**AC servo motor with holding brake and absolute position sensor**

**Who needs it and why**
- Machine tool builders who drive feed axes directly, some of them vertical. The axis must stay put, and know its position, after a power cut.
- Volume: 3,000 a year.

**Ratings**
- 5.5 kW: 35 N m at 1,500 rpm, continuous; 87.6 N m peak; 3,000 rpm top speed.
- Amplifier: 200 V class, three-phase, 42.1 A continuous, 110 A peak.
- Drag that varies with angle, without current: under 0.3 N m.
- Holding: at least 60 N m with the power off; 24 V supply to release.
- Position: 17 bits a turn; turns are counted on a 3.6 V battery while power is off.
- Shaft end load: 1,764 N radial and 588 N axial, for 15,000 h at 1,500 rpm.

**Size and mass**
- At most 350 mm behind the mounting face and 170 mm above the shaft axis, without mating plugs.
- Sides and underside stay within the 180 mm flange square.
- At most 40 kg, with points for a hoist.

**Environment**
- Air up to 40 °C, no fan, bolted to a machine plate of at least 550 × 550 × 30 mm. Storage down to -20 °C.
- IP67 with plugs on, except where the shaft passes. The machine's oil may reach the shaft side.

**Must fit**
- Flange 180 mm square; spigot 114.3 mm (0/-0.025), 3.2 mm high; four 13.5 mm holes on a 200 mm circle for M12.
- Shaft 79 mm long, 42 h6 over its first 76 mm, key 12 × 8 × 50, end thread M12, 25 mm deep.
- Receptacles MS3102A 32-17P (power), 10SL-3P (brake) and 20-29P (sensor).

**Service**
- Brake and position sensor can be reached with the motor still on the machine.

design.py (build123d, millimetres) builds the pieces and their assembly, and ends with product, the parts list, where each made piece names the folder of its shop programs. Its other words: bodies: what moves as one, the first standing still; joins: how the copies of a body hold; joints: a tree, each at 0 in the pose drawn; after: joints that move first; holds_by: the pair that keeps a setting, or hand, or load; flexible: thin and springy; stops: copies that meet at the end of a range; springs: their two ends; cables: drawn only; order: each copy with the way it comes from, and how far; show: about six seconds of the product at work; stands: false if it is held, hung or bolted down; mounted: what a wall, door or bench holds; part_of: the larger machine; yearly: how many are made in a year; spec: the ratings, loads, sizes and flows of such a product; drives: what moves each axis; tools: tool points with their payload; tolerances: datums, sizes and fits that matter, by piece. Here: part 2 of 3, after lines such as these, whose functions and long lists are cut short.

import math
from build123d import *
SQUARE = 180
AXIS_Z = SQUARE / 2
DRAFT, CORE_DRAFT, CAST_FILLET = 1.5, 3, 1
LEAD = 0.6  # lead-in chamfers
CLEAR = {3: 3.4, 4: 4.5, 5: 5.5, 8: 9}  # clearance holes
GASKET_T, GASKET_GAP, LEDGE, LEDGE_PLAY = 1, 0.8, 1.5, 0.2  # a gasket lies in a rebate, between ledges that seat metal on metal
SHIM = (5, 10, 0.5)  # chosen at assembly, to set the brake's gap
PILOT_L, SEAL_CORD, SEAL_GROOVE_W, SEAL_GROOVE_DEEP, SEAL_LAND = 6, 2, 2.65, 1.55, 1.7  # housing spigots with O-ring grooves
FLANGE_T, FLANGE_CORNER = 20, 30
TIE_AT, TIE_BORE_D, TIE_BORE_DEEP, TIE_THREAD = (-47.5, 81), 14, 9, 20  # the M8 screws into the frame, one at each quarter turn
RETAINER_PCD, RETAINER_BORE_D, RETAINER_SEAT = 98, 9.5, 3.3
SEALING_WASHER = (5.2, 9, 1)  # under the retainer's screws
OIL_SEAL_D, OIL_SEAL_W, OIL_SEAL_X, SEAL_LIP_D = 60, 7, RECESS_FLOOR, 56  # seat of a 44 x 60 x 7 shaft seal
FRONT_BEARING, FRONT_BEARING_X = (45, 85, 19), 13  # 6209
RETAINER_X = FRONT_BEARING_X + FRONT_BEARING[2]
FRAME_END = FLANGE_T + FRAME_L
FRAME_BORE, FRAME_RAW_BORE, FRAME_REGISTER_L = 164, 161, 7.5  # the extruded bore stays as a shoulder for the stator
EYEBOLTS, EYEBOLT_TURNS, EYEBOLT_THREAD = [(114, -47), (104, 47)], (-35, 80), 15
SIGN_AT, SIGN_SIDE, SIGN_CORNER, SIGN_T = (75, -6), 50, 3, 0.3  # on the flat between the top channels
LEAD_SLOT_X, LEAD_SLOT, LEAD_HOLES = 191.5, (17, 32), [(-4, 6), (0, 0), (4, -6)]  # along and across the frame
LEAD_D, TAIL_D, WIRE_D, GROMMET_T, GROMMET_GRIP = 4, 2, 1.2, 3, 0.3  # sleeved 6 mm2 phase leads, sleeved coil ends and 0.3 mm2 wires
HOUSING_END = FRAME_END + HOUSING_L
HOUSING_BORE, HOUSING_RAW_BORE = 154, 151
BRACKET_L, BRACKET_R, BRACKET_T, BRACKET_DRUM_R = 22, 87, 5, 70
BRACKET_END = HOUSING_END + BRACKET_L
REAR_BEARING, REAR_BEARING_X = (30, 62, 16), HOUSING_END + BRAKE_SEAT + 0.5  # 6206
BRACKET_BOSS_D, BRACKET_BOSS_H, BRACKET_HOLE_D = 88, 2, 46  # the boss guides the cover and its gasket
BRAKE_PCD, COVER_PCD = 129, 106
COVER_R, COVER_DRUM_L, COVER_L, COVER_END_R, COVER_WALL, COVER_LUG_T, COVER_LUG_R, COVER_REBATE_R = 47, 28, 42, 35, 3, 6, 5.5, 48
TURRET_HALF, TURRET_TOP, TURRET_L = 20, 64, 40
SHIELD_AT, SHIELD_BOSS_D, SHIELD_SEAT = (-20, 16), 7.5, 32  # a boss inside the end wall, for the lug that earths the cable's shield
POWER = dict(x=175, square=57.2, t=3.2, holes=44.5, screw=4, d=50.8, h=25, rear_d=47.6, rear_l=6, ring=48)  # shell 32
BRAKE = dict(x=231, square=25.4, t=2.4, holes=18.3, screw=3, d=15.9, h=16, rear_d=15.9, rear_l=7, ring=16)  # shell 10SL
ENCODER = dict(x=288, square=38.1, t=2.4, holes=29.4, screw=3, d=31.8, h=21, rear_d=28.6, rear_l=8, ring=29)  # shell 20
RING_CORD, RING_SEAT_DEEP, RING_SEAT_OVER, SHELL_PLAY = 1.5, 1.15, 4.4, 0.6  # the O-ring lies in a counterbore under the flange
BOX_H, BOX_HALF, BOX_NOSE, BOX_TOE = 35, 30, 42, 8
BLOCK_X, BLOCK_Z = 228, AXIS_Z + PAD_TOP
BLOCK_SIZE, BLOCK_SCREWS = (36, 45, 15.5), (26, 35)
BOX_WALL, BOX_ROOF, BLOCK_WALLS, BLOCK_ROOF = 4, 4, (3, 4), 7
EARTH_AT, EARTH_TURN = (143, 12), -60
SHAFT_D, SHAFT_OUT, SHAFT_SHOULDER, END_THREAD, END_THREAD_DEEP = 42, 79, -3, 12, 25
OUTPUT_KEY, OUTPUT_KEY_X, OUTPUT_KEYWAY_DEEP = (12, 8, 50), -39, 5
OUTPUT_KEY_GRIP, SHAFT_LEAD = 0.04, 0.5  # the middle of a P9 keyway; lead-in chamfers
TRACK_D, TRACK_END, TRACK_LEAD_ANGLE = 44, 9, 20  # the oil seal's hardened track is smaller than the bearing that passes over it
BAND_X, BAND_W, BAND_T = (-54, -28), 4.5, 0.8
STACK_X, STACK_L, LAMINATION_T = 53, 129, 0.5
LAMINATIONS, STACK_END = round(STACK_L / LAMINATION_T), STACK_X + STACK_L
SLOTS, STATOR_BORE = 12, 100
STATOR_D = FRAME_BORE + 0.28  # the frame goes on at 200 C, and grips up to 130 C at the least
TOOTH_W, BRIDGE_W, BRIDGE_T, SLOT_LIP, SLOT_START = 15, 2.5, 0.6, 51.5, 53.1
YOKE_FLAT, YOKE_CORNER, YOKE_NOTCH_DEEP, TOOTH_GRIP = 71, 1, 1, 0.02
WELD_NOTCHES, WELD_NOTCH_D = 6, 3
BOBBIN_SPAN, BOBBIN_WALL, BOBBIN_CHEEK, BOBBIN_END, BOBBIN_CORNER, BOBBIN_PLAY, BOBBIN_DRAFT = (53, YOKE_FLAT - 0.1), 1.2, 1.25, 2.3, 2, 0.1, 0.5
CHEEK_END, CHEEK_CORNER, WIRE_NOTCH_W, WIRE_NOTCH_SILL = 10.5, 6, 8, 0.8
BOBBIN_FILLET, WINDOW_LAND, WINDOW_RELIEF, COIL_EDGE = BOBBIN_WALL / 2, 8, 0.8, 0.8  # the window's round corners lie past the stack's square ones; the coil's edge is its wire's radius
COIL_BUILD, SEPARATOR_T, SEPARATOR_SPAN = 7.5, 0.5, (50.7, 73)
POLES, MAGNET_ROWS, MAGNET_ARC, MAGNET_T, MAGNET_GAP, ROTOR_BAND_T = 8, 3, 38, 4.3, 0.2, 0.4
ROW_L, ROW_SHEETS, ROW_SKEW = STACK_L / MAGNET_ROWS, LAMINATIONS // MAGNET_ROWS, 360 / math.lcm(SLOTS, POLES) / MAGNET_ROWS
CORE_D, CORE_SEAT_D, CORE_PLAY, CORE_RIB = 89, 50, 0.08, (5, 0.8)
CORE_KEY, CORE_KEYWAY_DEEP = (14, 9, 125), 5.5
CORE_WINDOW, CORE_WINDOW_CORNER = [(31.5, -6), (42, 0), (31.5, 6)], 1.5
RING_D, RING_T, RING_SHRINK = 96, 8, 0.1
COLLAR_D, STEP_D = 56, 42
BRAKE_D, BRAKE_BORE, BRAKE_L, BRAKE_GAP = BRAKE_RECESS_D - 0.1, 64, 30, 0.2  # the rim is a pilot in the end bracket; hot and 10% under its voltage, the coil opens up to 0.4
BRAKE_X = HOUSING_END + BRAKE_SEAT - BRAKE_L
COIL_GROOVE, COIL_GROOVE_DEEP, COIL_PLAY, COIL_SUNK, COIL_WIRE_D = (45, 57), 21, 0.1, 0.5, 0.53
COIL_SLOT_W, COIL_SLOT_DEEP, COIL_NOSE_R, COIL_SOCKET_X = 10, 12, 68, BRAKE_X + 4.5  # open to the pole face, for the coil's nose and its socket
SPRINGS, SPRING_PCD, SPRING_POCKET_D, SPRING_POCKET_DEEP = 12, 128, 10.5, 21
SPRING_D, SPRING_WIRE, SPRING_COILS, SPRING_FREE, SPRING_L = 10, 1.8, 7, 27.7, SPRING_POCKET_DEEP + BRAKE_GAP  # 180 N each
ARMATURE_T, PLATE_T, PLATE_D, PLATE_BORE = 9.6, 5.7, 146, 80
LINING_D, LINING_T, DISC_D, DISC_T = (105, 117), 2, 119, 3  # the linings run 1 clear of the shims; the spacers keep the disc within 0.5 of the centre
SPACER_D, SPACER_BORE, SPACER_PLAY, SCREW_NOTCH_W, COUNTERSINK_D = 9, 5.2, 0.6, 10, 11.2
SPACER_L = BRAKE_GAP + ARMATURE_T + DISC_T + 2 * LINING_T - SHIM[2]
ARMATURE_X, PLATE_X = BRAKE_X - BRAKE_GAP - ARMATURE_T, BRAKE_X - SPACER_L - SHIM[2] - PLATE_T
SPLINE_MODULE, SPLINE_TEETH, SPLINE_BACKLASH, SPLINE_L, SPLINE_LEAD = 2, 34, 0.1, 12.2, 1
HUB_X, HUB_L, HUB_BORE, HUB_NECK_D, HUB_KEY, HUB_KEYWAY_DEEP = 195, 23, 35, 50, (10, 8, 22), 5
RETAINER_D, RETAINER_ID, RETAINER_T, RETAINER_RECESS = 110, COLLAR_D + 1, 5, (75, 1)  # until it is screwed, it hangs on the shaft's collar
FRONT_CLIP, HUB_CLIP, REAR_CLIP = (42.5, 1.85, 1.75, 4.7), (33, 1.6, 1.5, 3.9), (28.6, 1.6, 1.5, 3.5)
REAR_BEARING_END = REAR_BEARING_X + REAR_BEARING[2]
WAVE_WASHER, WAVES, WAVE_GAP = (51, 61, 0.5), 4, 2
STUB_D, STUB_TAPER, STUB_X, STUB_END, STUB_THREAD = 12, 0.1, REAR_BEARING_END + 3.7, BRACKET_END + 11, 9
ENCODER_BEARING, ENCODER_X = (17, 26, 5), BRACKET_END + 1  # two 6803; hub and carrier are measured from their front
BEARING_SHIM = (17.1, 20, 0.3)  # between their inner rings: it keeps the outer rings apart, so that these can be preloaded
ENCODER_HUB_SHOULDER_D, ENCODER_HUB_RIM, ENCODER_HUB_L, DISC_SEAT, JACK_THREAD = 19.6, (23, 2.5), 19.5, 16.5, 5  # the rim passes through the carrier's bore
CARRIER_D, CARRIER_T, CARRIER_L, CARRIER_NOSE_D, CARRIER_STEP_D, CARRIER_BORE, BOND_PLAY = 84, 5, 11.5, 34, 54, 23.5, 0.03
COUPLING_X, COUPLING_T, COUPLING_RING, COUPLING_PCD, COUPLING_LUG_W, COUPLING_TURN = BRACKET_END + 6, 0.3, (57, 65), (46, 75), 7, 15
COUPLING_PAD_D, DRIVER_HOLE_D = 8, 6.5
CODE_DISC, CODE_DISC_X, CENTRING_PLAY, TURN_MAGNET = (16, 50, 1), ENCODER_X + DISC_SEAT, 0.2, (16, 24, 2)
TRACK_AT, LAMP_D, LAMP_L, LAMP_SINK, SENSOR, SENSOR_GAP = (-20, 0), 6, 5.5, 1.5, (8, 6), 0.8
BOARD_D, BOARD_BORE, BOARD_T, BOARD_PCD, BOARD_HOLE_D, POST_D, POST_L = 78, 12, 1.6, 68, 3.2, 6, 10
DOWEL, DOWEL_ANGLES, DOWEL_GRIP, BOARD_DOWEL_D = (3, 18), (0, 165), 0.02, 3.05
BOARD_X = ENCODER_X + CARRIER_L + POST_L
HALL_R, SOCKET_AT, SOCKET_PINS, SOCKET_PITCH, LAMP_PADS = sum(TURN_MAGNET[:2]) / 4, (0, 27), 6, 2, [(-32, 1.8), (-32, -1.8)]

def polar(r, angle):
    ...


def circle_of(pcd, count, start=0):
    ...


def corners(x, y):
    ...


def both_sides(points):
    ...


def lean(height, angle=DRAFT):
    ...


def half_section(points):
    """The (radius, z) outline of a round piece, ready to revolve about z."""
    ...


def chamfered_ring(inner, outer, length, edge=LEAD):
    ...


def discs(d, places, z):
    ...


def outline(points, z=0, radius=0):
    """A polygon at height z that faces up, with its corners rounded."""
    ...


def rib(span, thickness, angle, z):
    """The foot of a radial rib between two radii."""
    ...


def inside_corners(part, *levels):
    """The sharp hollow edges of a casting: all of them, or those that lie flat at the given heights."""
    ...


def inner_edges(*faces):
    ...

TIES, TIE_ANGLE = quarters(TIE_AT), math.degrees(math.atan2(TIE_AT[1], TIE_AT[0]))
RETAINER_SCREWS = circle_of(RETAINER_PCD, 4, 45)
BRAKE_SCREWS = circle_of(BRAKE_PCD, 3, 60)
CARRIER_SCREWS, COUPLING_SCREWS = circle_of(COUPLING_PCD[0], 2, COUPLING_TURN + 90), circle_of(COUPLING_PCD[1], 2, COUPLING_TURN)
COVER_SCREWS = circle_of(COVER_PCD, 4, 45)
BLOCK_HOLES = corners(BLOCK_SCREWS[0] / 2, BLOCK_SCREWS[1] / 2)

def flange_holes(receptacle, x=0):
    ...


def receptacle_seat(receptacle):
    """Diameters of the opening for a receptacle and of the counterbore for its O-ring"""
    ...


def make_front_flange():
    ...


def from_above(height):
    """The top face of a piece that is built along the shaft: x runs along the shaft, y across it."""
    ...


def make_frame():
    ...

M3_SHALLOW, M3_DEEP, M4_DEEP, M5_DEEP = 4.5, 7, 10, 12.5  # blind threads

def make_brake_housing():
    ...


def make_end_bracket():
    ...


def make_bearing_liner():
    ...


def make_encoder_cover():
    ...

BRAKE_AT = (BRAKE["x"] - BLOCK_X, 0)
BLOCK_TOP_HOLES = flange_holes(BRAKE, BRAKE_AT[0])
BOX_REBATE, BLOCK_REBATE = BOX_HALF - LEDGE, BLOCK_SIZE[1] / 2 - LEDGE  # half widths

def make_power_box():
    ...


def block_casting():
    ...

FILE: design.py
def make_brake_block():
    length, _, height = BLOCK_SIZE
    with BuildPart() as block:
        add(block_casting())
        split(bisect_by=Plane.XY, keep=Keep.TOP)
        split(bisect_by=Plane.XY.offset(height), keep=Keep.BOTTOM)
        extrude(outline(corners(length, BLOCK_REBATE)), GASKET_GAP, mode=Mode.SUBTRACT)
        extrude(discs(CLEAR[3], BLOCK_HOLES, 0), height, mode=Mode.SUBTRACT)
        extrude(discs(3, BLOCK_TOP_HOLES, height), -M3_SHALLOW, mode=Mode.SUBTRACT)
        with Locations((*BRAKE_AT, height)):
            CounterBoreHole(*(d / 2 for d in receptacle_seat(BRAKE)), RING_SEAT_DEEP, BLOCK_ROOF + 1)
    return block.part


# ======== Bought fittings
def make_receptacle(size, pins, pin_d):
    """Flange face on z = 0, threaded shell above, solder cups below."""
    insert = size["h"] - 12
    with BuildPart() as receptacle:
        extrude(outline(corners(size["square"] / 2, size["square"] / 2), 0, 3), size["t"])
        extrude(discs(CLEAR[size["screw"]], flange_holes(size), 0), size["t"], mode=Mode.SUBTRACT)
        extrude(discs(size["d"], [(0, 0)], 0), size["h"])
        extrude(discs(size["d"] - 4, [(0, 0)], insert), 12, mode=Mode.SUBTRACT)
        with Locations((size["d"] / 2 - 2, 0, insert + 5)):  # polarising key
            Box(1.6, 1.4, 10)
        extrude(discs(size["rear_d"], [(0, 0)], 0), -size["rear_l"])
        extrude(discs(pin_d, pins.values(), insert), 8)
        extrude(discs(pin_d + 0.4, pins.values(), -size["rear_l"]), -CUP_L)
    return receptacle.part


CUP_L = 4  # solder cups
POWER_PINS = dict(zip("DCBA", circle_of(24, 4)))
BRAKE_PINS = dict(zip("ABC", circle_of(6, 3, 120)))
ENCODER_PINS = dict(zip("ABCDEFGHJKLMNPRST", [*circle_of(20, 12, 255), *circle_of(10, 5)]))


def make_cap(size, receptacle):
    """A push-on shipping cap, with the inside of its roof on z = 0."""
    body, rim, height = size
    bore = receptacle["d"] / 2
    with BuildPart() as cap:
        revolve(half_section([(0, 0), (bore, 0), (bore, 1 - height), (body / 2 - 0.3, 1 - height), (body / 2 + 0.3, -1.2), (rim / 2, 0.2), (rim / 2, 1), (0, 1)]), Axis.Z)
    return cap.part


def make_eyebolt():
    """JIS B 1168 M8, with the collar's seat on z = 0."""
    ring, wire, collar, centre = 13.15, 6.3, 16, 17
    with BuildPart() as eyebolt:
        with Locations(Location((0, 0, centre), (90, 0, 0))):
            Torus(ring, wire / 2)
        revolve(half_section([(0, -EYEBOLT_THREAD), (3.4, -EYEBOLT_THREAD), (4, LEAD - EYEBOLT_THREAD), (4, 0), (collar / 2, 0), (collar / 2, 3.5), (5, 6.5), (0, 6.5)]), Axis.Z)
    return eyebolt.part


def make_warning_sign():
    """ISO 7010 W017, hot surface; the black border and symbol are printed on it."""
    with BuildPart() as sign:
        extrude(outline(circle_of(SIGN_SIDE / math.cos(math.pi / 6), 3, 90), 0, SIGN_CORNER), SIGN_T)
    return sign.part


def make_cap_screw(d, length, low=False):
    """ISO 4762, or DIN 7984 with its low head."""
    head, high, key = {8: (13, 5, 5)}[d] if low else {4: (7, 4, 3), 5: (8.5, 5, 4), 8: (13, 8, 6)}[d]
    with BuildPart() as screw:
        revolve(half_section([(0, -length), (0.38 * d, -length), (d / 2, 0.12 * d - length), (d / 2, 0), (head / 2, 0), (head / 2, high - 0.1 * d), (head / 2 - 0.08 * d, high), (0, high)]), Axis.Z)
        with BuildSketch(Plane.XY.offset(high)):
            RegularPolygon(key / 2, 6, major_radius=False)
        extrude(amount=-(0.75 if low else 0.55) * high, mode=Mode.SUBTRACT)
    return screw.part


def make_pan_screw(d, length):
    """ISO 7045."""
    head, high = {3: (5.6, 2.4), 4: (8, 3.1)}[d]
    with BuildPart() as screw:
        revolve(half_section([(0, -length), (0.38 * d, -length), (d / 2, 0.12 * d - length), (d / 2, 0), (head / 2, 0), (head / 2, high), (0, high)]), Axis.Z)
        fillet(screw.edges().group_by(Axis.Z)[-1], 0.55 * high)
        with BuildSketch(Plane.XY.offset(high)):
            Rectangle(0.55 * head, 0.14 * head)
            Rectangle(0.14 * head, 0.55 * head)
        extrude(amount=-0.6 * high, mode=Mode.SUBTRACT)
    return screw.part


def make_key(size, round_ends=False):
    """A parallel key along z, about its middle, with its underside on y = 0."""
    width, height, length = size
    with BuildPart() as key:
        with BuildSketch(from_above(0)):
            SlotOverall(length, width) if round_ends else Rectangle(length, width)
        extrude(amount=height)
    return key.part


def make_band():
    """A shipping band round the shaft and its key."""
    r, (width, height, _) = SHAFT_D / 2, OUTPUT_KEY
    corner = (width / 2, r - OUTPUT_KEYWAY_DEEP + height)
    touch = math.degrees(math.atan2(corner[1], corner[0]) - math.acos(r / math.hypot(*corner)))
    with BuildPart() as band:
        with BuildSketch() as loop:
            with BuildLine():
                Polyline(polar(r, touch), corner, (-corner[0], corner[1]), polar(r, 180 - touch))
                ThreePointArc(polar(r, 180 - touch), (0, -r), polar(r, touch))
            inside = make_face()
            offset(amount=BAND_T)
            add(inside, mode=Mode.SUBTRACT)
        extrude(amount=BAND_W / 2, both=True)
    return band.part


def make_dowel():
    """ISO 2338."""
    d, length = DOWEL
    with BuildPart() as dowel:
        extrude(discs(d, [(0, 0)], 0), length)
        chamfer(dowel.edges().filter_by(GeomType.CIRCLE), 0.3)
    return dowel.part


def make_toothed_washer():
    """DIN 6798 A, pressed flat."""
    inner, outer, thickness = TOOTHED_WASHER
    with BuildPart() as washer:
        add(make_ring(inner, outer, thickness))
        for angle in range(0, 360, 30):
            extrude(rib((outer / 2 - 1, outer), 0.3, angle, 0), thickness, mode=Mode.SUBTRACT)
    return washer.part


def make_countersunk_screw(d, length):
    """ISO 10642."""
    with BuildPart() as screw:
        revolve(half_section([(0, -length), (0.4 * d, -length), (d / 2, 0.1 * d - length), (d / 2, -0.62 * d), (1.12 * d, 0), (0, 0)]), Axis.Z)
        with BuildSketch():
            RegularPolygon(0.3 * d, 6, major_radius=False)
        extrude(amount=-0.44 * d, mode=Mode.SUBTRACT)
    return screw.part


def make_ring(inner, outer, length):
    with BuildPart() as ring:
        with BuildSketch():
            Circle(outer / 2)
            Circle(inner / 2, mode=Mode.SUBTRACT)
        extrude(amount=length)
    return ring.part


def make_bearing_ring(size, outer):
    """One ring of a sealed deep groove bearing; balls and seals go with the outer one, and reach into the inner one's raceway."""
    bore, outside, width = size[0] / 2, size[1] / 2, size[2]
    split_r, edge, race = bore + 0.32 * (outside - bore), min(width / 16, 1), min(width / 10, 1.5)
    raceway = [(split_r - race, width / 2 - race), (split_r, width / 2 - 2 * race)]
    if outer:
        land = outside - 0.28 * (outside - bore)
        points = [*[(r + 0.05, z) for r, z in raceway], (split_r + 0.05, 0.6 * edge), (land, 0.6 * edge), (land, 0), (outside - edge, 0), (outside, edge)]
    else:
        points = [*raceway, (split_r, 0), (bore + edge, 0), (bore, edge)]
    with BuildPart() as ring:
        revolve(half_section([*points, *[(r, width - z) for r, z in points[::-1]]]), Axis.Z)
    return ring.part


def make_circlip(clip):
    groove, _, thickness, width = clip
    lugs = [polar(groove / 2 + 0.68 * width, 90 + side * 540 / groove) for side in (-1, 1)]
    with BuildPart() as ring:
        with BuildSketch():
            with Locations((0, -width / 4)):
                Circle(groove / 2 + 0.75 * width)
            with Locations(*lugs):
                Circle(0.75 * width)
                Circle(1, mode=Mode.SUBTRACT)
            Circle(groove / 2, mode=Mode.SUBTRACT)
            Rectangle(3.5, groove, align=(Align.CENTER, Align.MIN), mode=Mode.SUBTRACT)
        extrude(amount=thickness)
    return ring.part


def make_o_ring(bore, cord=SEAL_CORD):
    with BuildPart() as ring:
        Torus((bore + cord) / 2, cord / 2)
    return ring.part


def make_oil_seal():
    """Its back is on z = 0; the open side, with lip and garter spring, faces the machine's oil."""
    lip, case, w = TRACK_D / 2 - 0.2, OIL_SEAL_D / 2 + 0.02, OIL_SEAL_W
    with BuildPart() as seal:
        revolve(half_section([(lip + 1.3, 0), (case - 0.5, 0), (case, 0.8), (case, w), (case - 1.8, w), (case - 1.8, 2), (lip + 3, 2),
                              (lip + 3, w - 1), (lip + 1, w - 1), (lip, w - 2.2), (lip + 1.3, 2.4)]), Axis.Z)
        with Locations((0, 0, w - 2.4)):
            Torus(lip + 3, 0.9)
    return seal.part


def make_wave_washer():
    """Drawn 0.2 into the faces that it presses on."""
    inner, outer, strip = WAVE_WASHER
    rise, steps = (WAVE_GAP + 0.4 - strip) / 2, range(0, 360, 15)
    rims = [Edge.make_spline([Vector(*polar(d / 2, a), rise - 0.2 + rise * math.cos(math.radians(WAVES * a))) for a in steps], periodic=True) for d in (inner, outer)]
    with BuildPart() as washer:
        add(Solid.extrude(Face.make_surface_from_curves(*rims), (0, 0, strip)))
    return washer.part


def make_lug(size):
    """A crimp ring terminal, with its barrel along x."""
    neck = size["ring"] / 2 + 1.5
    with BuildPart() as lug:
        with BuildSketch():
            Circle(size["ring"] / 2)
            Rectangle(neck + 1.5, 2 * size["barrel_r"] - 0.6, align=(Align.MIN, Align.CENTER))
            Circle(size["hole"] / 2, mode=Mode.SUBTRACT)
        extrude(amount=size["t"])
        with BuildSketch(Plane.YZ.offset(neck)):
            with Locations((0, size["barrel_r"])):
                Circle(size["barrel_r"])
        extrude(amount=size["reach"] - neck)
    return lug.part


EARTH_LUG, SHIELD_LUG = dict(ring=8, hole=4.3, t=1, barrel_r=2.8, reach=11), dict(ring=5.5, hole=3.2, t=0.8, barrel_r=1.7, reach=9.5)
TOOTHED_WASHER, PLAIN_WASHER = (4.3, 8, 0.5), (4.3, 9, 0.8)


# ======== Stator
SLOT_ANGLES = [360 / SLOTS * (k + 0.5) for k in range(SLOTS)]
TOOTH_ANGLES = [90 + 360 / SLOTS * k for k in range(SLOTS)]
WELD_PLACES = circle_of(STATOR_D, WELD_NOTCHES, TOOTH_ANGLES[0])
TOOTH_TIP, HALF_PITCH = YOKE_FLAT + YOKE_NOTCH_DEEP + TOOTH_GRIP, math.pi / SLOTS


def slot_side(r):
    """The point of a slot's flank at r along the slot's middle line."""
    return r, r * math.tan(HALF_PITCH) - TOOTH_W / 2 / math.cos(HALF_PITCH)


def coil_room(x):
    """Half the width that a tooth has between its separators, at x along it."""
    return x * math.tan(HALF_PITCH) - (SEPARATOR_T / 2 + 0.03) / math.cos(HALF_PITCH)


SLOT = both_sides([(STATOR_BORE / 2 + BRIDGE_T, BRIDGE_W / 2), (SLOT_LIP, BRIDGE_W / 2), slot_side(SLOT_START), slot_side(TOOTH_TIP + 4)])


def slots_section():
    with BuildSketch() as slots:
        with PolarLocations(0, SLOTS, SLOT_ANGLES[0]):
            add(outline(SLOT))
    return slots.sketch


def twelve_flats(r):
    """A polygon with a flat across each tooth."""
    return circle_of(2 * r / math.cos(HALF_PITCH), SLOTS, SLOT_ANGLES[0])


def make_stator_lamination():
    """The teeth, which thin bridges join at the bore."""
    with BuildPart() as sheet:
        with BuildSketch():
            add(outline(twelve_flats(TOOTH_TIP)))
            Circle(STATOR_BORE / 2, mode=Mode.SUBTRACT)
            add(slots_section(), mode=Mode.SUBTRACT)
        extrude(amount=LAMINATION_T)
    return sheet.part


def make_yoke_lamination():
    with BuildPart() as sheet:
        with BuildSketch():
            Circle(STATOR_D / 2)
            add(outline(twelve_flats(YOKE_FLAT), 0, YOKE_CORNER), mode=Mode.SUBTRACT)
            with PolarLocations(YOKE_FLAT, SLOTS, TOOTH_ANGLES[0]):
                Rectangle(2 * YOKE_NOTCH_DEEP, TOOTH_W, mode=Mode.SUBTRACT)
            with Locations(*WELD_PLACES):
                Circle(WELD_NOTCH_D / 2, mode=Mode.SUBTRACT)
        extrude(amount=LAMINATION_T)
    return sheet.part


def round_the_tooth(x, half_width, overhang, corner):
    """An outline across a tooth that points along x; its ends fall away from the mould's parting."""
    ridge = STACK_L / 2 + overhang
    eaves = ridge - lean(half_width, 2 * BOBBIN_DRAFT)
    with BuildSketch(Plane.YZ.offset(x)) as sketch:
        Polygon((half_width, -eaves), (half_width, eaves), (0, ridge), (-half_width, eaves), (-half_width, -eaves), (0, -ridge), align=None)
        fillet([v for v in sketch.vertices() if abs(v.X) > 1], corner)
    return sketch.sketch


def bobbin_tube():
    return round_the_tooth(BOBBIN_SPAN[0] + BOBBIN_CHEEK / 2, TOOTH_W / 2 + BOBBIN_WALL, BOBBIN_END, BOBBIN_CORNER)


def bobbin_core():
    """What the mould's slide forms: the window for the tooth, and a notch for the wire at each end of the outer cheek."""
    inner, outer = BOBBIN_SPAN
    side, end = (TOOTH_W + BOBBIN_PLAY) / 2, (STACK_L + BOBBIN_PLAY) / 2
    with BuildPart() as core:
        with BuildSketch(Plane.YZ.offset(inner)) as window:
            Polygon(*both_sides([(-side, end + WINDOW_RELIEF), (-WINDOW_LAND / 2, end), (WINDOW_LAND / 2, end), (side, end + WINDOW_RELIEF)]), align=None)
            fillet([v for v in window.vertices() if abs(v.X) > WINDOW_LAND / 2 + 1], BOBBIN_FILLET)
        extrude(amount=outer - inner, taper=-BOBBIN_DRAFT)
        with BuildSketch(Plane.YZ.offset(outer)):
            with GridLocations(0, STACK_L + 2 * CHEEK_END, 1, 2):
                RectangleRounded(WIRE_NOTCH_W, 2 * (CHEEK_END - BOBBIN_END - WIRE_NOTCH_SILL), 1)
        extrude(amount=-BOBBIN_CHEEK - 0.5, taper=CORE_DRAFT)
    return core.part


def make_bobbin():
    """Its cheeks keep the wire 3 mm from the iron, along the surface."""
    inner, outer = BOBBIN_SPAN
    with BuildPart() as bobbin:
        for x, back_draft in ((inner, True), (outer - BOBBIN_CHEEK, False)):
            half = coil_room(x)
            thin = lean(half, BOBBIN_DRAFT)
            section = both_sides([(x + thin, half), (x + BOBBIN_CHEEK - back_draft * thin, half)])
            with BuildPart():
                extrude(round_the_tooth(x, half, CHEEK_END, CHEEK_CORNER), BOBBIN_CHEEK)
                extrude(outline([(x, 0), *section[:2], (x + BOBBIN_CHEEK, 0), *section[2:]]), STACK_L, both=True, mode=Mode.INTERSECT)
        extrude(bobbin_tube(), outer - inner - BOBBIN_CHEEK)
        split(bisect_by=Plane.XZ)
        fillet(inside_corners(bobbin.part), BOBBIN_FILLET)
        mirror(about=Plane.XZ)
        add(bobbin_core(), mode=Mode.SUBTRACT)
    return bobbin.part


def make_coil():
    """38 turns of 1.6 mm wire, laid on the bobbin in layers of 9, 8, 9, 7 and 5."""
    inner, outer = BOBBIN_SPAN[0] + BOBBIN_CHEEK, BOBBIN_SPAN[1] - BOBBIN_CHEEK
    tube = TOOTH_W / 2 + BOBBIN_WALL
    full = inner + (tube + COIL_BUILD - coil_room(inner)) / math.tan(HALF_PITCH)
    builds = [(inner, coil_room(inner) - tube), (full, COIL_BUILD), (outer, COIL_BUILD)]
    with BuildPart() as coil:
        loft([round_the_tooth(x, tube + build, BOBBIN_END + build, BOBBIN_CORNER + build) for x, build in builds], ruled=True)
        extrude(bobbin_tube(), STATOR_D, mode=Mode.SUBTRACT)
        fillet(inner_edges(*coil.faces().filter_by(Plane.YZ)), COIL_EDGE)
    return coil.part


def make_phase_separator():
    with BuildPart() as separator:
        extrude(outline(corners((SEPARATOR_SPAN[1] - SEPARATOR_SPAN[0]) / 2, STACK_L / 2 + CHEEK_END), 0, 1), SEPARATOR_T)
    return separator.part


POLE_ANGLES = [360 / POLES * (k + 0.5) for k in range(POLES)]
MAGNET_L = ROW_L - MAGNET_GAP
CORE_KEYWAY = [(x, y + CORE_SEAT_D / 2 - CORE_KEYWAY_DEEP + CORE_KEY[1] / 2) for x, y in corners(CORE_KEY[0] / 2 + 0.02, CORE_KEY[1] / 2 + 0.3)]
SHAFT_STEPS = [(SHAFT_D - 0.008, SHAFT_SHOULDER), (TRACK_D, TRACK_END), (FRONT_BEARING[0] + 0.01, RETAINER_X), (COLLAR_D, STACK_X - RING_T), (CORE_SEAT_D, STACK_END + RING_T + 1),
               (STEP_D, HUB_X), (HUB_BORE - 0.02, REAR_BEARING_X), (REAR_BEARING[0] + 0.01, STUB_X)]  # diameter, and where it ends
TRACK_START = SHAFT_SHOULDER + (TRACK_D - SHAFT_D) / 2 / math.tan(math.radians(TRACK_LEAD_ANGLE))
SHAFT_GROOVES = [(FRONT_CLIP, FRONT_BEARING_X - FRONT_CLIP[1]), (HUB_CLIP, HUB_X + HUB_L), (REAR_CLIP, REAR_BEARING_END)]
SHAFT_KEYWAYS = [(OUTPUT_KEY_X, OUTPUT_KEY[2] + OUTPUT_KEY[0], OUTPUT_KEY[0] - OUTPUT_KEY_GRIP, SHAFT_D / 2 - OUTPUT_KEYWAY_DEEP),
                 (STACK_X + STACK_L / 2, CORE_KEY[2], CORE_KEY[0], CORE_SEAT_D / 2 - CORE_KEYWAY_DEEP),
                 (HUB_X + HUB_L / 2, HUB_KEY[2], HUB_KEY[0], HUB_BORE / 2 - HUB_KEYWAY_DEEP)]  # middle, length, width, floor


def taper_r(x):
    return (STUB_D - STUB_TAPER * (x - STUB_X)) / 2


def shaft_outline():
    """From the output end to the encoder's taper, with a lead-in on every step."""
    points, start = [], -SHAFT_OUT
    for d, end in SHAFT_STEPS:
        r = d / 2
        if d == TRACK_D:
            points += [(r, TRACK_START)]
        else:
            points += [(r - SHAFT_LEAD, start), (r, start + SHAFT_LEAD)] if start <= RETAINER_X else [(r, start)]
        points += [(r, end - SHAFT_LEAD), (r - SHAFT_LEAD, end)] if end > RETAINER_X else [(r, end)]
        start = end
    return [*points, (STUB_D / 2, STUB_X), (taper_r(STUB_END - SHAFT_LEAD), STUB_END - SHAFT_LEAD), (taper_r(STUB_END) - SHAFT_LEAD, STUB_END)]


def make_shaft():
    with BuildPart() as shaft:
        revolve(half_section([(0, -SHAFT_OUT), *shaft_outline(), (0, STUB_END)]), Axis.Z)
        for (groove, width, *_), z in SHAFT_GROOVES:
            revolve(half_section([(groove / 2, z), (COLLAR_D, z), (COLLAR_D, z + width), (groove / 2, z + width)]), Axis.Z, mode=Mode.SUBTRACT)
        for middle, length, width, floor in SHAFT_KEYWAYS:
            with BuildSketch(from_above(floor)):
                with Locations((middle, 0)):
                    SlotOverall(length, width)
            extrude(amount=width, mode=Mode.SUBTRACT)
        for thread, deep, z, way in ((END_THREAD, END_THREAD_DEEP, -SHAFT_OUT, 1), (4, STUB_THREAD, STUB_END, -1)):  # threads with 60 degree centres
            revolve(half_section([(0, z), (0.6 * thread, z), (thread / 2, z + way * 0.1 * thread * math.sqrt(3)), (thread / 2, z + way * deep), (0, z + way * deep)]), Axis.Z, mode=Mode.SUBTRACT)
    return shaft.part


def rotor_sheet(skew):
    """Its poles stand turned by skew against its keyway."""
    with BuildPart() as sheet:
        with BuildSketch():
            Circle(CORE_D / 2)
            with PolarLocations(CORE_D / 2, POLES, skew):  # ribs that place the magnets
                Rectangle(2 * CORE_RIB[1], CORE_RIB[0])
            Circle((CORE_SEAT_D + CORE_PLAY) / 2, mode=Mode.SUBTRACT)
            add(outline(CORE_KEYWAY), mode=Mode.SUBTRACT)
            with PolarLocations(0, POLES, POLE_ANGLES[0] + skew):
                add(outline(CORE_WINDOW, 0, CORE_WINDOW_CORNER), mode=Mode.SUBTRACT)
        extrude(amount=LAMINATION_T)
    return sheet.part


def make_rotor_lamination():
    return rotor_sheet(0)


def make_skewed_lamination():
    """For the rear row of magnets and, turned over, for the front row."""
    return rotor_sheet(ROW_SKEW)


def make_magnet():
    inner = CORE_D / 2 + 0.03  # bond line
    with BuildPart() as magnet:
        revolve(half_section([(inner, 0), (CORE_D / 2 + MAGNET_T, 0), (CORE_D / 2 + MAGNET_T, MAGNET_L), (inner, MAGNET_L)]), Axis.Z, MAGNET_ARC)
    return magnet.part


BALANCE_RING = chamfered_ring(CORE_SEAT_D - RING_SHRINK, RING_D, RING_T)


def make_balance_ring():
    with BuildPart() as ring:
        revolve(half_section(BALANCE_RING), Axis.Z)
    return ring.part


RETAINER_BORE = [(RETAINER_RECESS[0] / 2, 0), (RETAINER_RECESS[0] / 2, RETAINER_RECESS[1]), (RETAINER_ID / 2, RETAINER_RECESS[1]), (RETAINER_ID / 2, RETAINER_T)]


def make_bearing_retainer():
    with BuildPart() as retainer:
        revolve(half_section([*RETAINER_BORE, (RETAINER_D / 2, RETAINER_T), (RETAINER_D / 2, 0)]), Axis.Z)
        extrude(discs(5, RETAINER_SCREWS, 0), RETAINER_T, mode=Mode.SUBTRACT)
    return retainer.part


# ======== Brake
SPACERS = circle_of(BRAKE_PCD, 3)
SPRING_PLACES = circle_of(SPRING_PCD, SPRINGS, 180 / SPRINGS)
BRAKE_BODY = chamfered_ring(BRAKE_BORE, BRAKE_D, BRAKE_L)
BRAKE_SPACER = chamfered_ring(SPACER_BORE, SPACER_D, SPACER_L, 0.3)
SPLINE_TIP = SPLINE_MODULE * (SPLINE_TEETH + 2) / 2
HUB_OUTSIDE = [(HUB_NECK_D / 2 - LEAD, HUB_L), (HUB_NECK_D / 2, HUB_L - LEAD), (HUB_NECK_D / 2, SPLINE_L), (SPLINE_TIP - SPLINE_LEAD, SPLINE_L), (SPLINE_TIP, SPLINE_L - SPLINE_LEAD),
               (SPLINE_TIP, LEAD), (SPLINE_TIP - LEAD, 0)]
HUB_INSIDE = [(HUB_BORE / 2 + LEAD, 0), (HUB_BORE / 2, LEAD), (HUB_BORE / 2, HUB_L - LEAD), (HUB_BORE / 2 + LEAD, HUB_L)]
HUB_KEYWAY_TOP = HUB_BORE / 2 - HUB_KEYWAY_DEEP + HUB_KEY[1] + 0.3

def make_brake_body():
    with BuildPart() as body:
        revolve(half_section(BRAKE_BODY), Axis.Z)
        revolve(half_section([(COIL_GROOVE[0], 0), (COIL_GROOVE[1], 0), (COIL_GROOVE[1], COIL_GROOVE_DEEP), (COIL_GROOVE[0], COIL_GROOVE_DEEP)]), Axis.Z, mode=Mode.SUBTRACT)
        extrude(discs(SPRING_POCKET_D, SPRING_PLACES, 0), SPRING_POCKET_DEEP, mode=Mode.SUBTRACT)
        extrude(discs(CLEAR[5], BRAKE_SCREWS, 0), BRAKE_L, mode=Mode.SUBTRACT)
        extrude(discs(5, SPACERS, 0), M5_DEEP, mode=Mode.SUBTRACT)
        extrude(rib((sum(COIL_GROOVE) / 2, BRAKE_D), COIL_SLOT_W, 90, 0), COIL_SLOT_DEEP, mode=Mode.SUBTRACT)
    return body.part


def make_brake_coil():
    """Potted, with a nose in which its two ends are soldered to the socket's pins; z = 0 is the pole face."""
    with BuildPart() as coil:
        with BuildSketch(Plane.XY.offset(COIL_SUNK)):
            Circle(COIL_GROOVE[1] - COIL_PLAY)
            Circle(COIL_GROOVE[0] + COIL_PLAY, mode=Mode.SUBTRACT)
        extrude(amount=COIL_GROOVE_DEEP - COIL_SUNK)
        extrude(rib((sum(COIL_GROOVE) / 2, COIL_NOSE_R), COIL_SLOT_W - 1, 90, COIL_SUNK), COIL_SLOT_DEEP - 2 * COIL_SUNK)
    return coil.part


def notched_ring(inner, outer, notches):
    """A ring with round-bottomed notches in its rim: (width, places)."""
    with BuildSketch() as sketch:
        Circle(outer / 2)
        Circle(inner / 2, mode=Mode.SUBTRACT)
        for width, places in notches:
            for x, y in places:
                SlotCenterPoint((1.2 * x, 1.2 * y), (x, y), width, mode=Mode.SUBTRACT)
    return sketch.sketch


def armature_outline():
    return notched_ring(BRAKE_BORE, BRAKE_D, [(SPACER_D + SPACER_PLAY, SPACERS), (SCREW_NOTCH_W, BRAKE_SCREWS)])


def plate_outline():
    return notched_ring(PLATE_BORE, PLATE_D, [(SCREW_NOTCH_W, BRAKE_SCREWS)])


def make_armature():
    with BuildPart() as armature:
        extrude(armature_outline(), ARMATURE_T)
    return armature.part


def make_brake_plate():
    with BuildPart() as plate:
        extrude(plate_outline(), PLATE_T)
        with Locations(*[Location((x, y, 0), (180, 0, 0)) for x, y in SPACERS]):
            CounterSinkHole(CLEAR[5] / 2, COUNTERSINK_D / 2, PLATE_T, 90)
    return plate.part


def make_brake_spacer():
    with BuildPart() as spacer:
        revolve(half_section(BRAKE_SPACER), Axis.Z)
    return spacer.part


def make_brake_spring():
    return make_ring(SPRING_D - 2 * SPRING_WIRE, SPRING_D, SPRING_L)


def spline_outline(root, tip, backlash):
    """Involute teeth of 20 degrees between two radii, thinned by backlash."""
    pitch_r, pressure = SPLINE_MODULE * SPLINE_TEETH / 2, math.radians(20)
    base = pitch_r * math.cos(pressure)

    def half_angle(r):
        roll = math.acos(base / max(r, base))
        return math.degrees((math.pi * SPLINE_MODULE / 2 - backlash) / (2 * pitch_r) + math.tan(pressure) - pressure - math.tan(roll) + roll)

    radii, step = (max(root, base), pitch_r, tip), 360 / SPLINE_TEETH
    with BuildSketch() as teeth:
        with BuildLine():
            for k in range(SPLINE_TEETH):
                for side in (-1, 1):
                    ThreePointArc(*[polar(r, k * step + side * half_angle(r)) for r in radii])
                    if root < base:
                        Line(polar(root, k * step + side * half_angle(root)), polar(base, k * step + side * half_angle(base)))
                ThreePointArc(*[polar(tip, k * step + side * half_angle(tip)) for side in (-1, 0, 1)])
                ThreePointArc(polar(root, k * step + half_angle(root)), polar(root, (k + 0.5) * step), polar(root, (k + 1) * step - half_angle(root)))
        make_face()
    return teeth.sketch


def make_brake_hub():
    pitch_r = SPLINE_MODULE * SPLINE_TEETH / 2
    with BuildPart() as hub:
        revolve(half_section([*HUB_OUTSIDE, *HUB_INSIDE]), Axis.Z)
        extrude(spline_outline(pitch_r - 1.25 * SPLINE_MODULE, pitch_r + SPLINE_MODULE + 0.2, SPLINE_BACKLASH), HUB_L, dir=(0, 0, 1), mode=Mode.INTERSECT)
        extrude(rib((0, HUB_KEYWAY_TOP), HUB_KEY[0], 0, 0), HUB_L, mode=Mode.SUBTRACT)
    return hub.part


def disc_spline():
    pitch_r = SPLINE_MODULE * SPLINE_TEETH / 2
    return spline_outline(pitch_r - 0.75 * SPLINE_MODULE, pitch_r + 1.25 * SPLINE_MODULE, -SPLINE_BACKLASH / 2)


def make_brake_disc():
    with BuildPart() as disc:
        extrude(discs(DISC_D, [(0, 0)], 0), DISC_T)
        extrude(disc_spline(), DISC_T, dir=(0, 0, 1), mode=Mode.SUBTRACT)
    return disc.part


def make_friction_lining():
    return make_ring(*LINING_D, LINING_T)


# ======== Encoder
BOARD_SCREWS = circle_of(BOARD_PCD, 3, 30)
DOWELS = [polar(BOARD_PCD / 2, angle) for angle in DOWEL_ANGLES]
JOURNAL_D, JOURNAL_L, CARRIER_SEAT_D = ENCODER_BEARING[0] + 0.01, 2 * ENCODER_BEARING[2] + BEARING_SHIM[2], ENCODER_BEARING[1] + BOND_PLAY
CARRIER_STEP, CARRIER_FRONT, TAPER_DEEP = COUPLING_X + COUPLING_T - ENCODER_X, CARRIER_L - CARRIER_T, STUB_END + 1 - ENCODER_X
CARRIER_OUTSIDE = [(CARRIER_NOSE_D / 2 - LEAD, 0), (CARRIER_NOSE_D / 2, LEAD), (CARRIER_NOSE_D / 2, CARRIER_STEP), (CARRIER_STEP_D / 2, CARRIER_STEP), (CARRIER_STEP_D / 2, CARRIER_FRONT),
                   (CARRIER_D / 2 - LEAD, CARRIER_FRONT), (CARRIER_D / 2, CARRIER_FRONT + LEAD), (CARRIER_D / 2, CARRIER_L)]
CARRIER_INSIDE = [(CARRIER_SEAT_D / 2 + 0.4, 0), (CARRIER_SEAT_D / 2, 0.4), (CARRIER_SEAT_D / 2, JOURNAL_L), (CARRIER_BORE / 2, JOURNAL_L), (CARRIER_BORE / 2, CARRIER_L)]
DISC_SEAT_R, HUB_RIM_R, HUB_RIM_FRONT = (CODE_DISC[0] - CENTRING_PLAY) / 2, ENCODER_HUB_RIM[0] / 2, DISC_SEAT - ENCODER_HUB_RIM[1]
ENCODER_HUB_BACK = [(DISC_SEAT_R - 0.3, ENCODER_HUB_L), (DISC_SEAT_R, ENCODER_HUB_L - 0.3), (DISC_SEAT_R, DISC_SEAT), (HUB_RIM_R, DISC_SEAT)]
ENCODER_HUB_FRONT = [(JOURNAL_D / 2 - 0.3, 0), (JOURNAL_D / 2, 0.3), (JOURNAL_D / 2, JOURNAL_L), (ENCODER_HUB_SHOULDER_D / 2, JOURNAL_L),
                     (ENCODER_HUB_SHOULDER_D / 2, HUB_RIM_FRONT), (HUB_RIM_R, HUB_RIM_FRONT)]
ENCODER_HUB_BORE = [(taper_r(ENCODER_X) + 0.4, 0), (taper_r(ENCODER_X + 0.4), 0.4), (taper_r(ENCODER_X + TAPER_DEEP), TAPER_DEEP), (JACK_THREAD / 2, TAPER_DEEP)]


def make_encoder_carrier():
    with BuildPart() as carrier:
        revolve(half_section([*CARRIER_OUTSIDE, *CARRIER_INSIDE[::-1]]), Axis.Z)
        extrude(discs(DRIVER_HOLE_D, COUPLING_SCREWS, 0), CARRIER_L, mode=Mode.SUBTRACT)
        extrude(discs(3, [*CARRIER_SCREWS, *BOARD_SCREWS], 0), CARRIER_L, mode=Mode.SUBTRACT)
        extrude(discs(DOWEL[0] - DOWEL_GRIP, DOWELS, 0), CARRIER_L, mode=Mode.SUBTRACT)
        extrude(discs(LAMP_D + 0.1, [TRACK_AT], CARRIER_L), -LAMP_SINK, mode=Mode.SUBTRACT)
    return carrier.part


def make_encoder_hub():
    """An M5 screw in its end jacks it off the taper. The disc has room on it, to be centred on its tracks under a microscope before its glue sets."""
    with BuildPart() as hub:
        revolve(half_section([*ENCODER_HUB_FRONT, *ENCODER_HUB_BACK[::-1], (JACK_THREAD / 2, ENCODER_HUB_L), *ENCODER_HUB_BORE[::-1]]), Axis.Z)
    return hub.part


def coupling_outline():
    middle = sum(COUPLING_RING) / 2
    with BuildSketch() as sketch:
        Circle(COUPLING_RING[1] / 2)
        Circle(COUPLING_RING[0] / 2, mode=Mode.SUBTRACT)
        for pcd, turn in zip(COUPLING_PCD, (COUPLING_TURN + 90, COUPLING_TURN)):
            with PolarLocations(pcd / 2, 2, turn):
                Circle(COUPLING_LUG_W / 2)
            with PolarLocations((pcd + middle) / 4, 2, turn):
                Rectangle(abs(pcd - middle) / 2, COUPLING_LUG_W)
        with Locations(*CARRIER_SCREWS, *COUPLING_SCREWS):
            Circle(CLEAR[3] / 2, mode=Mode.SUBTRACT)
    return sketch.sketch


def make_encoder_coupling():
    """Stiff against turning, it gives to the shaft's growth and wobble."""
    with BuildPart() as coupling:
        extrude(coupling_outline(), COUPLING_T)
    return coupling.part


def make_encoder_board():
    with BuildPart() as board:
        with BuildSketch():
            Circle(BOARD_D / 2)
            Circle(BOARD_BORE / 2, mode=Mode.SUBTRACT)
            for d, places in ((BOARD_HOLE_D, BOARD_SCREWS), (BOARD_DOWEL_D, DOWELS), (DRIVER_HOLE_D, COUPLING_SCREWS)):
                with Locations(*places):
                    Circle(d / 2, mode=Mode.SUBTRACT)
        extrude(amount=BOARD_T)
    return board.part


def make_lamp():
    with BuildPart() as lamp:
        extrude(discs(LAMP_D, [(0, 0)], 0), LAMP_L)
        fillet(lamp.edges().group_by(Axis.Z)[-1], 1.2)
    return lamp.part


def make_sensor():
    """The photodiode array with its grating glass, hanging under the board."""
    height = BOARD_X - CODE_DISC_X - CODE_DISC[2] - SENSOR_GAP
    with BuildPart() as sensor:
        extrude(outline(corners(SENSOR[0] / 2, SENSOR[1] / 2)), 1 - height)
        extrude(outline(corners(SENSOR[0] / 2 - 0.5, SENSOR[1] / 2 - 1)), -height)
    return sensor.part


SOCKET_HALF, SOCKET_H, PLUG_SEAT, PLUG_H = 2.25, 6, 1.5, 8  # JST PH, and the brake's plug of the same form


def make_socket(pins):
    half = (pins + 1) * SOCKET_PITCH / 2
    with BuildPart() as socket:
        extrude(outline(corners(half, SOCKET_HALF)), SOCKET_H)
        extrude(outline(corners(half - 0.6, SOCKET_HALF - 0.6), PLUG_SEAT), SOCKET_H, mode=Mode.SUBTRACT)
        extrude(rib((0, 2 * SOCKET_HALF), 2 * half - 4, 90, PLUG_SEAT), SOCKET_H, mode=Mode.SUBTRACT)
    return socket.part


def make_plug(pins):
    half = (pins + 1) * SOCKET_PITCH / 2
    with BuildPart() as plug:
        extrude(outline(corners(half - 0.58, SOCKET_HALF - 0.58), PLUG_SEAT), PLUG_H - PLUG_SEAT)
        extrude(rib((0, SOCKET_HALF), 2 * half - 4.2, 90, PLUG_SEAT), PLUG_H - PLUG_SEAT)  # polarising rib
    return plug.part


# ======== Gaskets and grommets
def make_box_gasket():
    half, window = BOX_REBATE - LEDGE_PLAY, POWER["holes"] / 2 - 5.5
    with BuildPart() as gasket:
        extrude(outline([(-BOX_NOSE, -half), (BOX_HALF, -half), (BOX_HALF, half), (-BOX_NOSE, half)], 0, 3.5), GASKET_T)
        extrude(outline([(BOX_WALL - BOX_NOSE, -window), (BOX_HALF - BOX_WALL, -window), (BOX_HALF - BOX_WALL, window), (BOX_WALL - BOX_NOSE, window)], 0, 1), GASKET_T, mode=Mode.SUBTRACT)
        extrude(discs(CLEAR[4], flange_holes(POWER), 0), GASKET_T, mode=Mode.SUBTRACT)
    return gasket.part


def make_block_gasket():
    """It seals inside the screws, which stand in notches."""
    with BuildPart() as gasket:
        with BuildSketch():
            add(outline(corners(BLOCK_SIZE[0] / 2, BLOCK_REBATE - LEDGE_PLAY), 0, 1.5))
            add(outline(corners(BLOCK_SCREWS[0] / 2 - 2, BLOCK_SCREWS[1] / 2 - 5), 0, 2), mode=Mode.SUBTRACT)
            for x, y in BLOCK_HOLES:
                SlotCenterPoint((x, 1.2 * y), (x, y), CLEAR[3], mode=Mode.SUBTRACT)
        extrude(amount=GASKET_T)
    return gasket.part


def make_lead_grommet():
    with BuildPart() as grommet:
        with BuildSketch():
            SlotOverall(LEAD_SLOT[1] + GROMMET_GRIP, LEAD_SLOT[0] + GROMMET_GRIP, rotation=90)
            with Locations(*LEAD_HOLES):
                Circle(LEAD_D / 2, mode=Mode.SUBTRACT)
        extrude(amount=GROMMET_T)
    return grommet.part


def make_cover_gasket():
    with BuildPart() as gasket:
        with BuildSketch():
            Circle(COVER_R + 0.4)
            add(outline([(-TURRET_HALF, 0), (TURRET_HALF, 0), (TURRET_HALF, TURRET_TOP), (-TURRET_HALF, TURRET_TOP)], 0, 1.5))
            Circle(BRACKET_BOSS_D / 2 + 0.1, mode=Mode.SUBTRACT)  # centred by the bracket's boss
        extrude(amount=GASKET_T)
    return gasket.part


# ======== Assembly
def at(x, place=(0, 0), turn=0):
    """On the shaft's line at x, moved across and up by place; the piece's z points to the rear."""
    return Location(Plane.YZ.offset(x)) * Pos(place[0], AXIS_Z + place[1]) * Rot(0, 0, turn)


FORWARD = Rot(0, 180, 0)  # a piece whose z points to the front
POWER_Z, BRAKE_Z, ENCODER_Z = SQUARE + BOX_H, BLOCK_Z + BLOCK_SIZE[2], AXIS_Z + TURRET_TOP
SQUEEZE = (GASKET_T - GASKET_GAP) / 2  # a gasket is drawn free, so far into each face
LUG_Z, SHIELD_X = SQUARE + TOOTHED_WASHER[2], BRACKET_END + SHIELD_SEAT
SHEET_PLACES = [STACK_X + k * LAMINATION_T for k in range(LAMINATIONS)]
SKEWED_PLACES = [*[at(x + LAMINATION_T) * FORWARD for x in SHEET_PLACES[:ROW_SHEETS]], *[at(x) for x in SHEET_PLACES[-ROW_SHEETS:]]]
STACK_MIDDLE, COIL_SOCKET_AT = STACK_X + STACK_L / 2, Pos(COIL_SOCKET_X, 0, AXIS_Z + COIL_NOSE_R)
ENCODER_BEARINGS = [ENCODER_X, ENCODER_X + JOURNAL_L - ENCODER_BEARING[2]]
O_RING_AT = SEAL_LAND + SEAL_GROOVE_W / 2
DISC_X = ARMATURE_X - LINING_T - DISC_T
BOARD_TOP = BOARD_X + BOARD_T

if __name__ == "__main__":
    m8_short, m8_long, m5_long, m4_cap = make_cap_screw(8, 25), make_cap_screw(8, 60, True), make_cap_screw(5, 35), make_cap_screw(4, 12)
    m4_long, m3_short, m3_board, m3_long, m5_sunk = make_pan_screw(4, 45), make_pan_screw(3, 6), make_pan_screw(3, 16), make_pan_screw(3, 20), make_countersunk_screw(5, 30)
    stator_sheet, yoke_sheet, bobbin, coil, separator = make_stator_lamination(), make_yoke_lamination(), make_bobbin(), make_coil(), make_phase_separator()
    middle_sheet, skewed_sheet, magnet, balance_ring = make_rotor_lamination(), make_skewed_lamination(), make_magnet(), make_balance_ring()
    spacer, spring, lining, post = make_brake_spacer(), make_brake_spring(), make_friction_lining(), make_ring(BOARD_HOLE_D, POST_D, POST_L)
    eyebolt, band, frame_seal = make_eyebolt(), make_band(), make_o_ring(FRAME_BORE - 2 * SEAL_CORD)
    dowel, shim, sealing_washer, m5_brake = make_dowel(), make_ring(*SHIM), make_ring(*SEALING_WASHER), make_cap_screw(5, 40)
    small_inner, small_outer = make_bearing_ring(ENCODER_BEARING, False), make_bearing_ring(ENCODER_BEARING, True)
    assembly = Compound(children=[
        at(FLANGE_T) * make_frame(),  # Frame-1
        at(0) * make_front_flange(),  # Front flange-1
        at(FRAME_END) * make_brake_housing(),  # Brake housing-1
        at(HOUSING_END) * make_end_bracket(),  # End bracket-1
        at(BRACKET_END) * make_encoder_cover(),  # Encoder cover-1
        *[at(TIE_BORE_DEEP, p) * FORWARD * m8_short for p in TIES],  # Flange screw
        *[at(HOUSING_END + BRACKET_T, p) * m8_long for p in TIES],  # Housing screw
        *[at(BRACKET_END + COVER_LUG_T, p) * m4_cap for p in COVER_SCREWS],  # Cover screw, thread lock
        *[at(x) * frame_seal for x in (FLANGE_T + O_RING_AT, FRAME_END - O_RING_AT)],  # Frame O-ring
        at(HOUSING_END - O_RING_AT) * make_o_ring(HOUSING_BORE - 2 * SEAL_CORD),  # Bracket O-ring-1
        at(BRACKET_END - SQUEEZE) * make_cover_gasket(),  # Cover gasket-1
        *[Location((x, y, SQUARE), (0, 0, turn)) * eyebolt for (x, y), turn in zip(EYEBOLTS, EYEBOLT_TURNS)],  # Eyebolt
        Pos(*SIGN_AT, SQUARE) * make_warning_sign(),  # Warning sign-1

        *[at(x) * stator_sheet for x in SHEET_PLACES],  # Stator lamination
        *[at(x) * yoke_sheet for x in SHEET_PLACES],  # Yoke lamination
        *[at(STACK_MIDDLE, turn=a) * bobbin for a in TOOTH_ANGLES],  # Bobbin
        *[at(STACK_MIDDLE, turn=a) * coil for a in TOOTH_ANGLES],  # Stator coil
        *[at(STACK_MIDDLE, turn=a) * Location((sum(SEPARATOR_SPAN) / 2, SEPARATOR_T / 2, 0), (90, 0, 0)) * separator for a in SLOT_ANGLES],  # Phase separator

        at(0) * make_shaft(),  # Shaft-1
        at(OUTPUT_KEY_X, (0, SHAFT_KEYWAYS[0][3])) * make_key(OUTPUT_KEY),  # Output key-1
        *[at(x) * band for x in BAND_X],  # Shipping band
        at(SHAFT_KEYWAYS[1][0], (0, SHAFT_KEYWAYS[1][3])) * make_key(CORE_KEY, True),  # Rotor key-1
        *[at(x) * middle_sheet for x in SHEET_PLACES[ROW_SHEETS:-ROW_SHEETS]],  # Rotor lamination
        *[place * skewed_sheet for place in SKEWED_PLACES],  # Skewed lamination
        *[at(STACK_X + row * ROW_L + MAGNET_GAP / 2, turn=a + (row - 1) * ROW_SKEW - MAGNET_ARC / 2) * magnet for row in range(MAGNET_ROWS) for a in POLE_ANGLES],  # Rotor magnet
        *[at(x) * balance_ring for x in (STACK_X - RING_T, STACK_END)],  # Balance ring
        at(STACK_X) * make_ring(CORE_D + 2 * MAGNET_T, CORE_D + 2 * (MAGNET_T + ROTOR_BAND_T), STACK_L),  # Rotor band-1

        at(FRONT_BEARING_X) * make_bearing_ring(FRONT_BEARING, False),  # Front bearing inner ring-1
        at(FRONT_BEARING_X) * make_bearing_ring(FRONT_BEARING, True),  # Front bearing outer ring-1
        at(FRONT_BEARING_X - FRONT_CLIP[2]) * make_circlip(FRONT_CLIP),  # Front circlip-1
        at(RETAINER_X) * make_bearing_retainer(),  # Bearing retainer-1
        *[at(RETAINER_SEAT, p) * FORWARD * sealing_washer for p in RETAINER_SCREWS],  # Sealing washer
        *[at(RETAINER_SEAT - SEALING_WASHER[2], p) * FORWARD * m5_long for p in RETAINER_SCREWS],  # Retainer screw, thread lock
        at(OIL_SEAL_X + OIL_SEAL_W) * FORWARD * make_oil_seal(),  # Oil seal-1
        at(REAR_BEARING_X) * make_bearing_liner(),  # Bearing liner-1
        at(REAR_BEARING_X) * make_bearing_ring(REAR_BEARING, False),  # Rear bearing inner ring-1
        at(REAR_BEARING_X) * make_bearing_ring(REAR_BEARING, True),  # Rear bearing outer ring-1
        at(REAR_BEARING_END) * make_circlip(REAR_CLIP),  # Rear circlip-1
        at(REAR_BEARING_END) * make_wave_washer(),  # Wave washer-1

        at(SHAFT_KEYWAYS[2][0], (0, SHAFT_KEYWAYS[2][3])) * make_key(HUB_KEY, True),  # Hub key-1
        at(HUB_X, turn=90) * make_brake_hub(),  # Brake hub-1
        at(HUB_X + HUB_L) * make_circlip(HUB_CLIP),  # Hub circlip-1
        at(DISC_X, turn=90) * make_brake_disc(),  # Brake disc-1
        *[at(x) * lining for x in (DISC_X - LINING_T, DISC_X + DISC_T)],  # Friction lining
        at(PLATE_X) * make_brake_plate(),  # Brake plate-1
        at(ARMATURE_X) * make_armature(),  # Armature-1
        at(BRAKE_X) * make_brake_body(),  # Brake body-1
        at(BRAKE_X) * make_brake_coil(),  # Brake coil-1
        COIL_SOCKET_AT * make_socket(2),  # Coil socket-1
        COIL_SOCKET_AT * make_plug(2),  # Coil plug-1
        *[at(BRAKE_X - BRAKE_GAP, p) * spring for p in SPRING_PLACES],  # Brake spring
        *[at(BRAKE_X - SPACER_L, p) * spacer for p in SPACERS],  # Brake spacer
        *[at(PLATE_X + PLATE_T, p) * shim for p in SPACERS],  # Brake shim
        *[at(PLATE_X, p) * FORWARD * m5_sunk for p in SPACERS],  # Plate screw, thread lock
        *[at(BRAKE_X, p) * FORWARD * m5_brake for p in BRAKE_SCREWS],  # Brake screw, thread lock

        at(ENCODER_X) * make_encoder_carrier(),  # Encoder carrier-1
        *[at(x) * small_inner for x in ENCODER_BEARINGS],  # Encoder bearing inner ring
        *[at(x) * small_outer for x in ENCODER_BEARINGS],  # Encoder bearing outer ring
        at(ENCODER_X + ENCODER_BEARING[2]) * make_ring(*BEARING_SHIM),  # Bearing shim-1
        at(COUPLING_X) * make_encoder_coupling(),  # Encoder coupling-1
        *[at(COUPLING_X, p) * FORWARD * m3_short for p in CARRIER_SCREWS],  # Carrier screw, thread lock
        *[at(COUPLING_X + COUPLING_T, p) * m3_short for p in COUPLING_SCREWS],  # Coupling screw, thread lock
        at(ENCODER_X + CARRIER_L - LAMP_SINK, TRACK_AT) * make_lamp(),  # Encoder lamp-1
        at(ENCODER_X) * make_encoder_hub(),  # Encoder hub-1
        at(CODE_DISC_X) * make_ring(*CODE_DISC),  # Code disc-1
        at(CODE_DISC_X + CODE_DISC[2]) * make_ring(*TURN_MAGNET),  # Turn magnet-1
        at(ENCODER_X + ENCODER_HUB_L) * make_cap_screw(4, 16),  # Hub screw, thread lock-1
        *[at(ENCODER_X + CARRIER_FRONT, p) * dowel for p in DOWELS],  # Board dowel
        *[at(BOARD_X - POST_L, p) * post for p in BOARD_SCREWS],  # Board spacer
        at(BOARD_X) * make_encoder_board(),  # Encoder board-1
        at(BOARD_X, TRACK_AT) * make_sensor(),  # Encoder sensor-1
        at(BOARD_TOP, SOCKET_AT) * make_socket(SOCKET_PINS),  # Board socket-1
        at(BOARD_TOP, SOCKET_AT) * make_plug(SOCKET_PINS),  # Board plug-1
        *[at(BOARD_TOP, p) * m3_board for p in BOARD_SCREWS],  # Board screw, thread lock
        at(SHIELD_X, SHIELD_AT, -90) * FORWARD * make_lug(SHIELD_LUG),  # Shield lug-1
        at(SHIELD_X - SHIELD_LUG["t"], SHIELD_AT) * FORWARD * m3_short,  # Shield screw, thread lock-1

        Pos(LEAD_SLOT_X, 0, SQUARE - GROMMET_T) * make_lead_grommet(),  # Lead grommet-1
        Pos(*EARTH_AT, SQUARE) * make_toothed_washer(),  # Toothed washer-1
        Location((*EARTH_AT, LUG_Z), (0, 0, EARTH_TURN)) * make_lug(EARTH_LUG),  # Earth lug-1
        Pos(*EARTH_AT, LUG_Z + EARTH_LUG["t"]) * make_ring(*PLAIN_WASHER),  # Earth washer-1
        Pos(*EARTH_AT, LUG_Z + EARTH_LUG["t"] + PLAIN_WASHER[2]) * make_pan_screw(4, 8),  # Earth screw-1
        Pos(POWER["x"], 0, SQUARE - SQUEEZE) * make_box_gasket(),  # Box gasket-1
        Pos(POWER["x"], 0, SQUARE) * make_power_box(),  # Power box-1
        Pos(POWER["x"], 0, POWER_Z - RING_SEAT_DEEP / 2) * make_o_ring(POWER["ring"], RING_CORD),  # Power O-ring-1
        Pos(POWER["x"], 0, POWER_Z) * make_receptacle(POWER, POWER_PINS, 5.7),  # Power receptacle-1
        *[Pos(x, y, POWER_Z + POWER["t"]) * m4_long for x, y in flange_holes(POWER, POWER["x"])],  # Box screw, thread lock
        Pos(BLOCK_X, 0, BLOCK_Z - SQUEEZE) * make_block_gasket(),  # Block gasket-1
        Pos(BLOCK_X, 0, BLOCK_Z) * make_brake_block(),  # Brake block-1
        *[Pos(BLOCK_X + x, y, BLOCK_Z + BLOCK_SIZE[2]) * m3_long for x, y in BLOCK_HOLES],  # Block screw, thread lock
        Pos(BRAKE["x"], 0, BRAKE_Z - RING_SEAT_DEEP / 2) * make_o_ring(BRAKE["ring"], RING_CORD),  # Brake O-ring-1
        Pos(BRAKE["x"], 0, BRAKE_Z) * make_receptacle(BRAKE, BRAKE_PINS, 1.6),  # Brake receptacle-1
        Pos(ENCODER["x"], 0, ENCODER_Z - RING_SEAT_DEEP / 2) * make_o_ring(ENCODER["ring"], RING_CORD),  # Encoder O-ring-1
        Pos(ENCODER["x"], 0, ENCODER_Z) * make_receptacle(ENCODER, ENCODER_PINS, 1.6),  # Encoder receptacle-1
        *[Pos(x, y, z + size["t"]) * m3_short for size, z in ((BRAKE, BRAKE_Z), (ENCODER, ENCODER_Z)) for x, y in flange_holes(size, size["x"])],  # Receptacle screw, thread lock
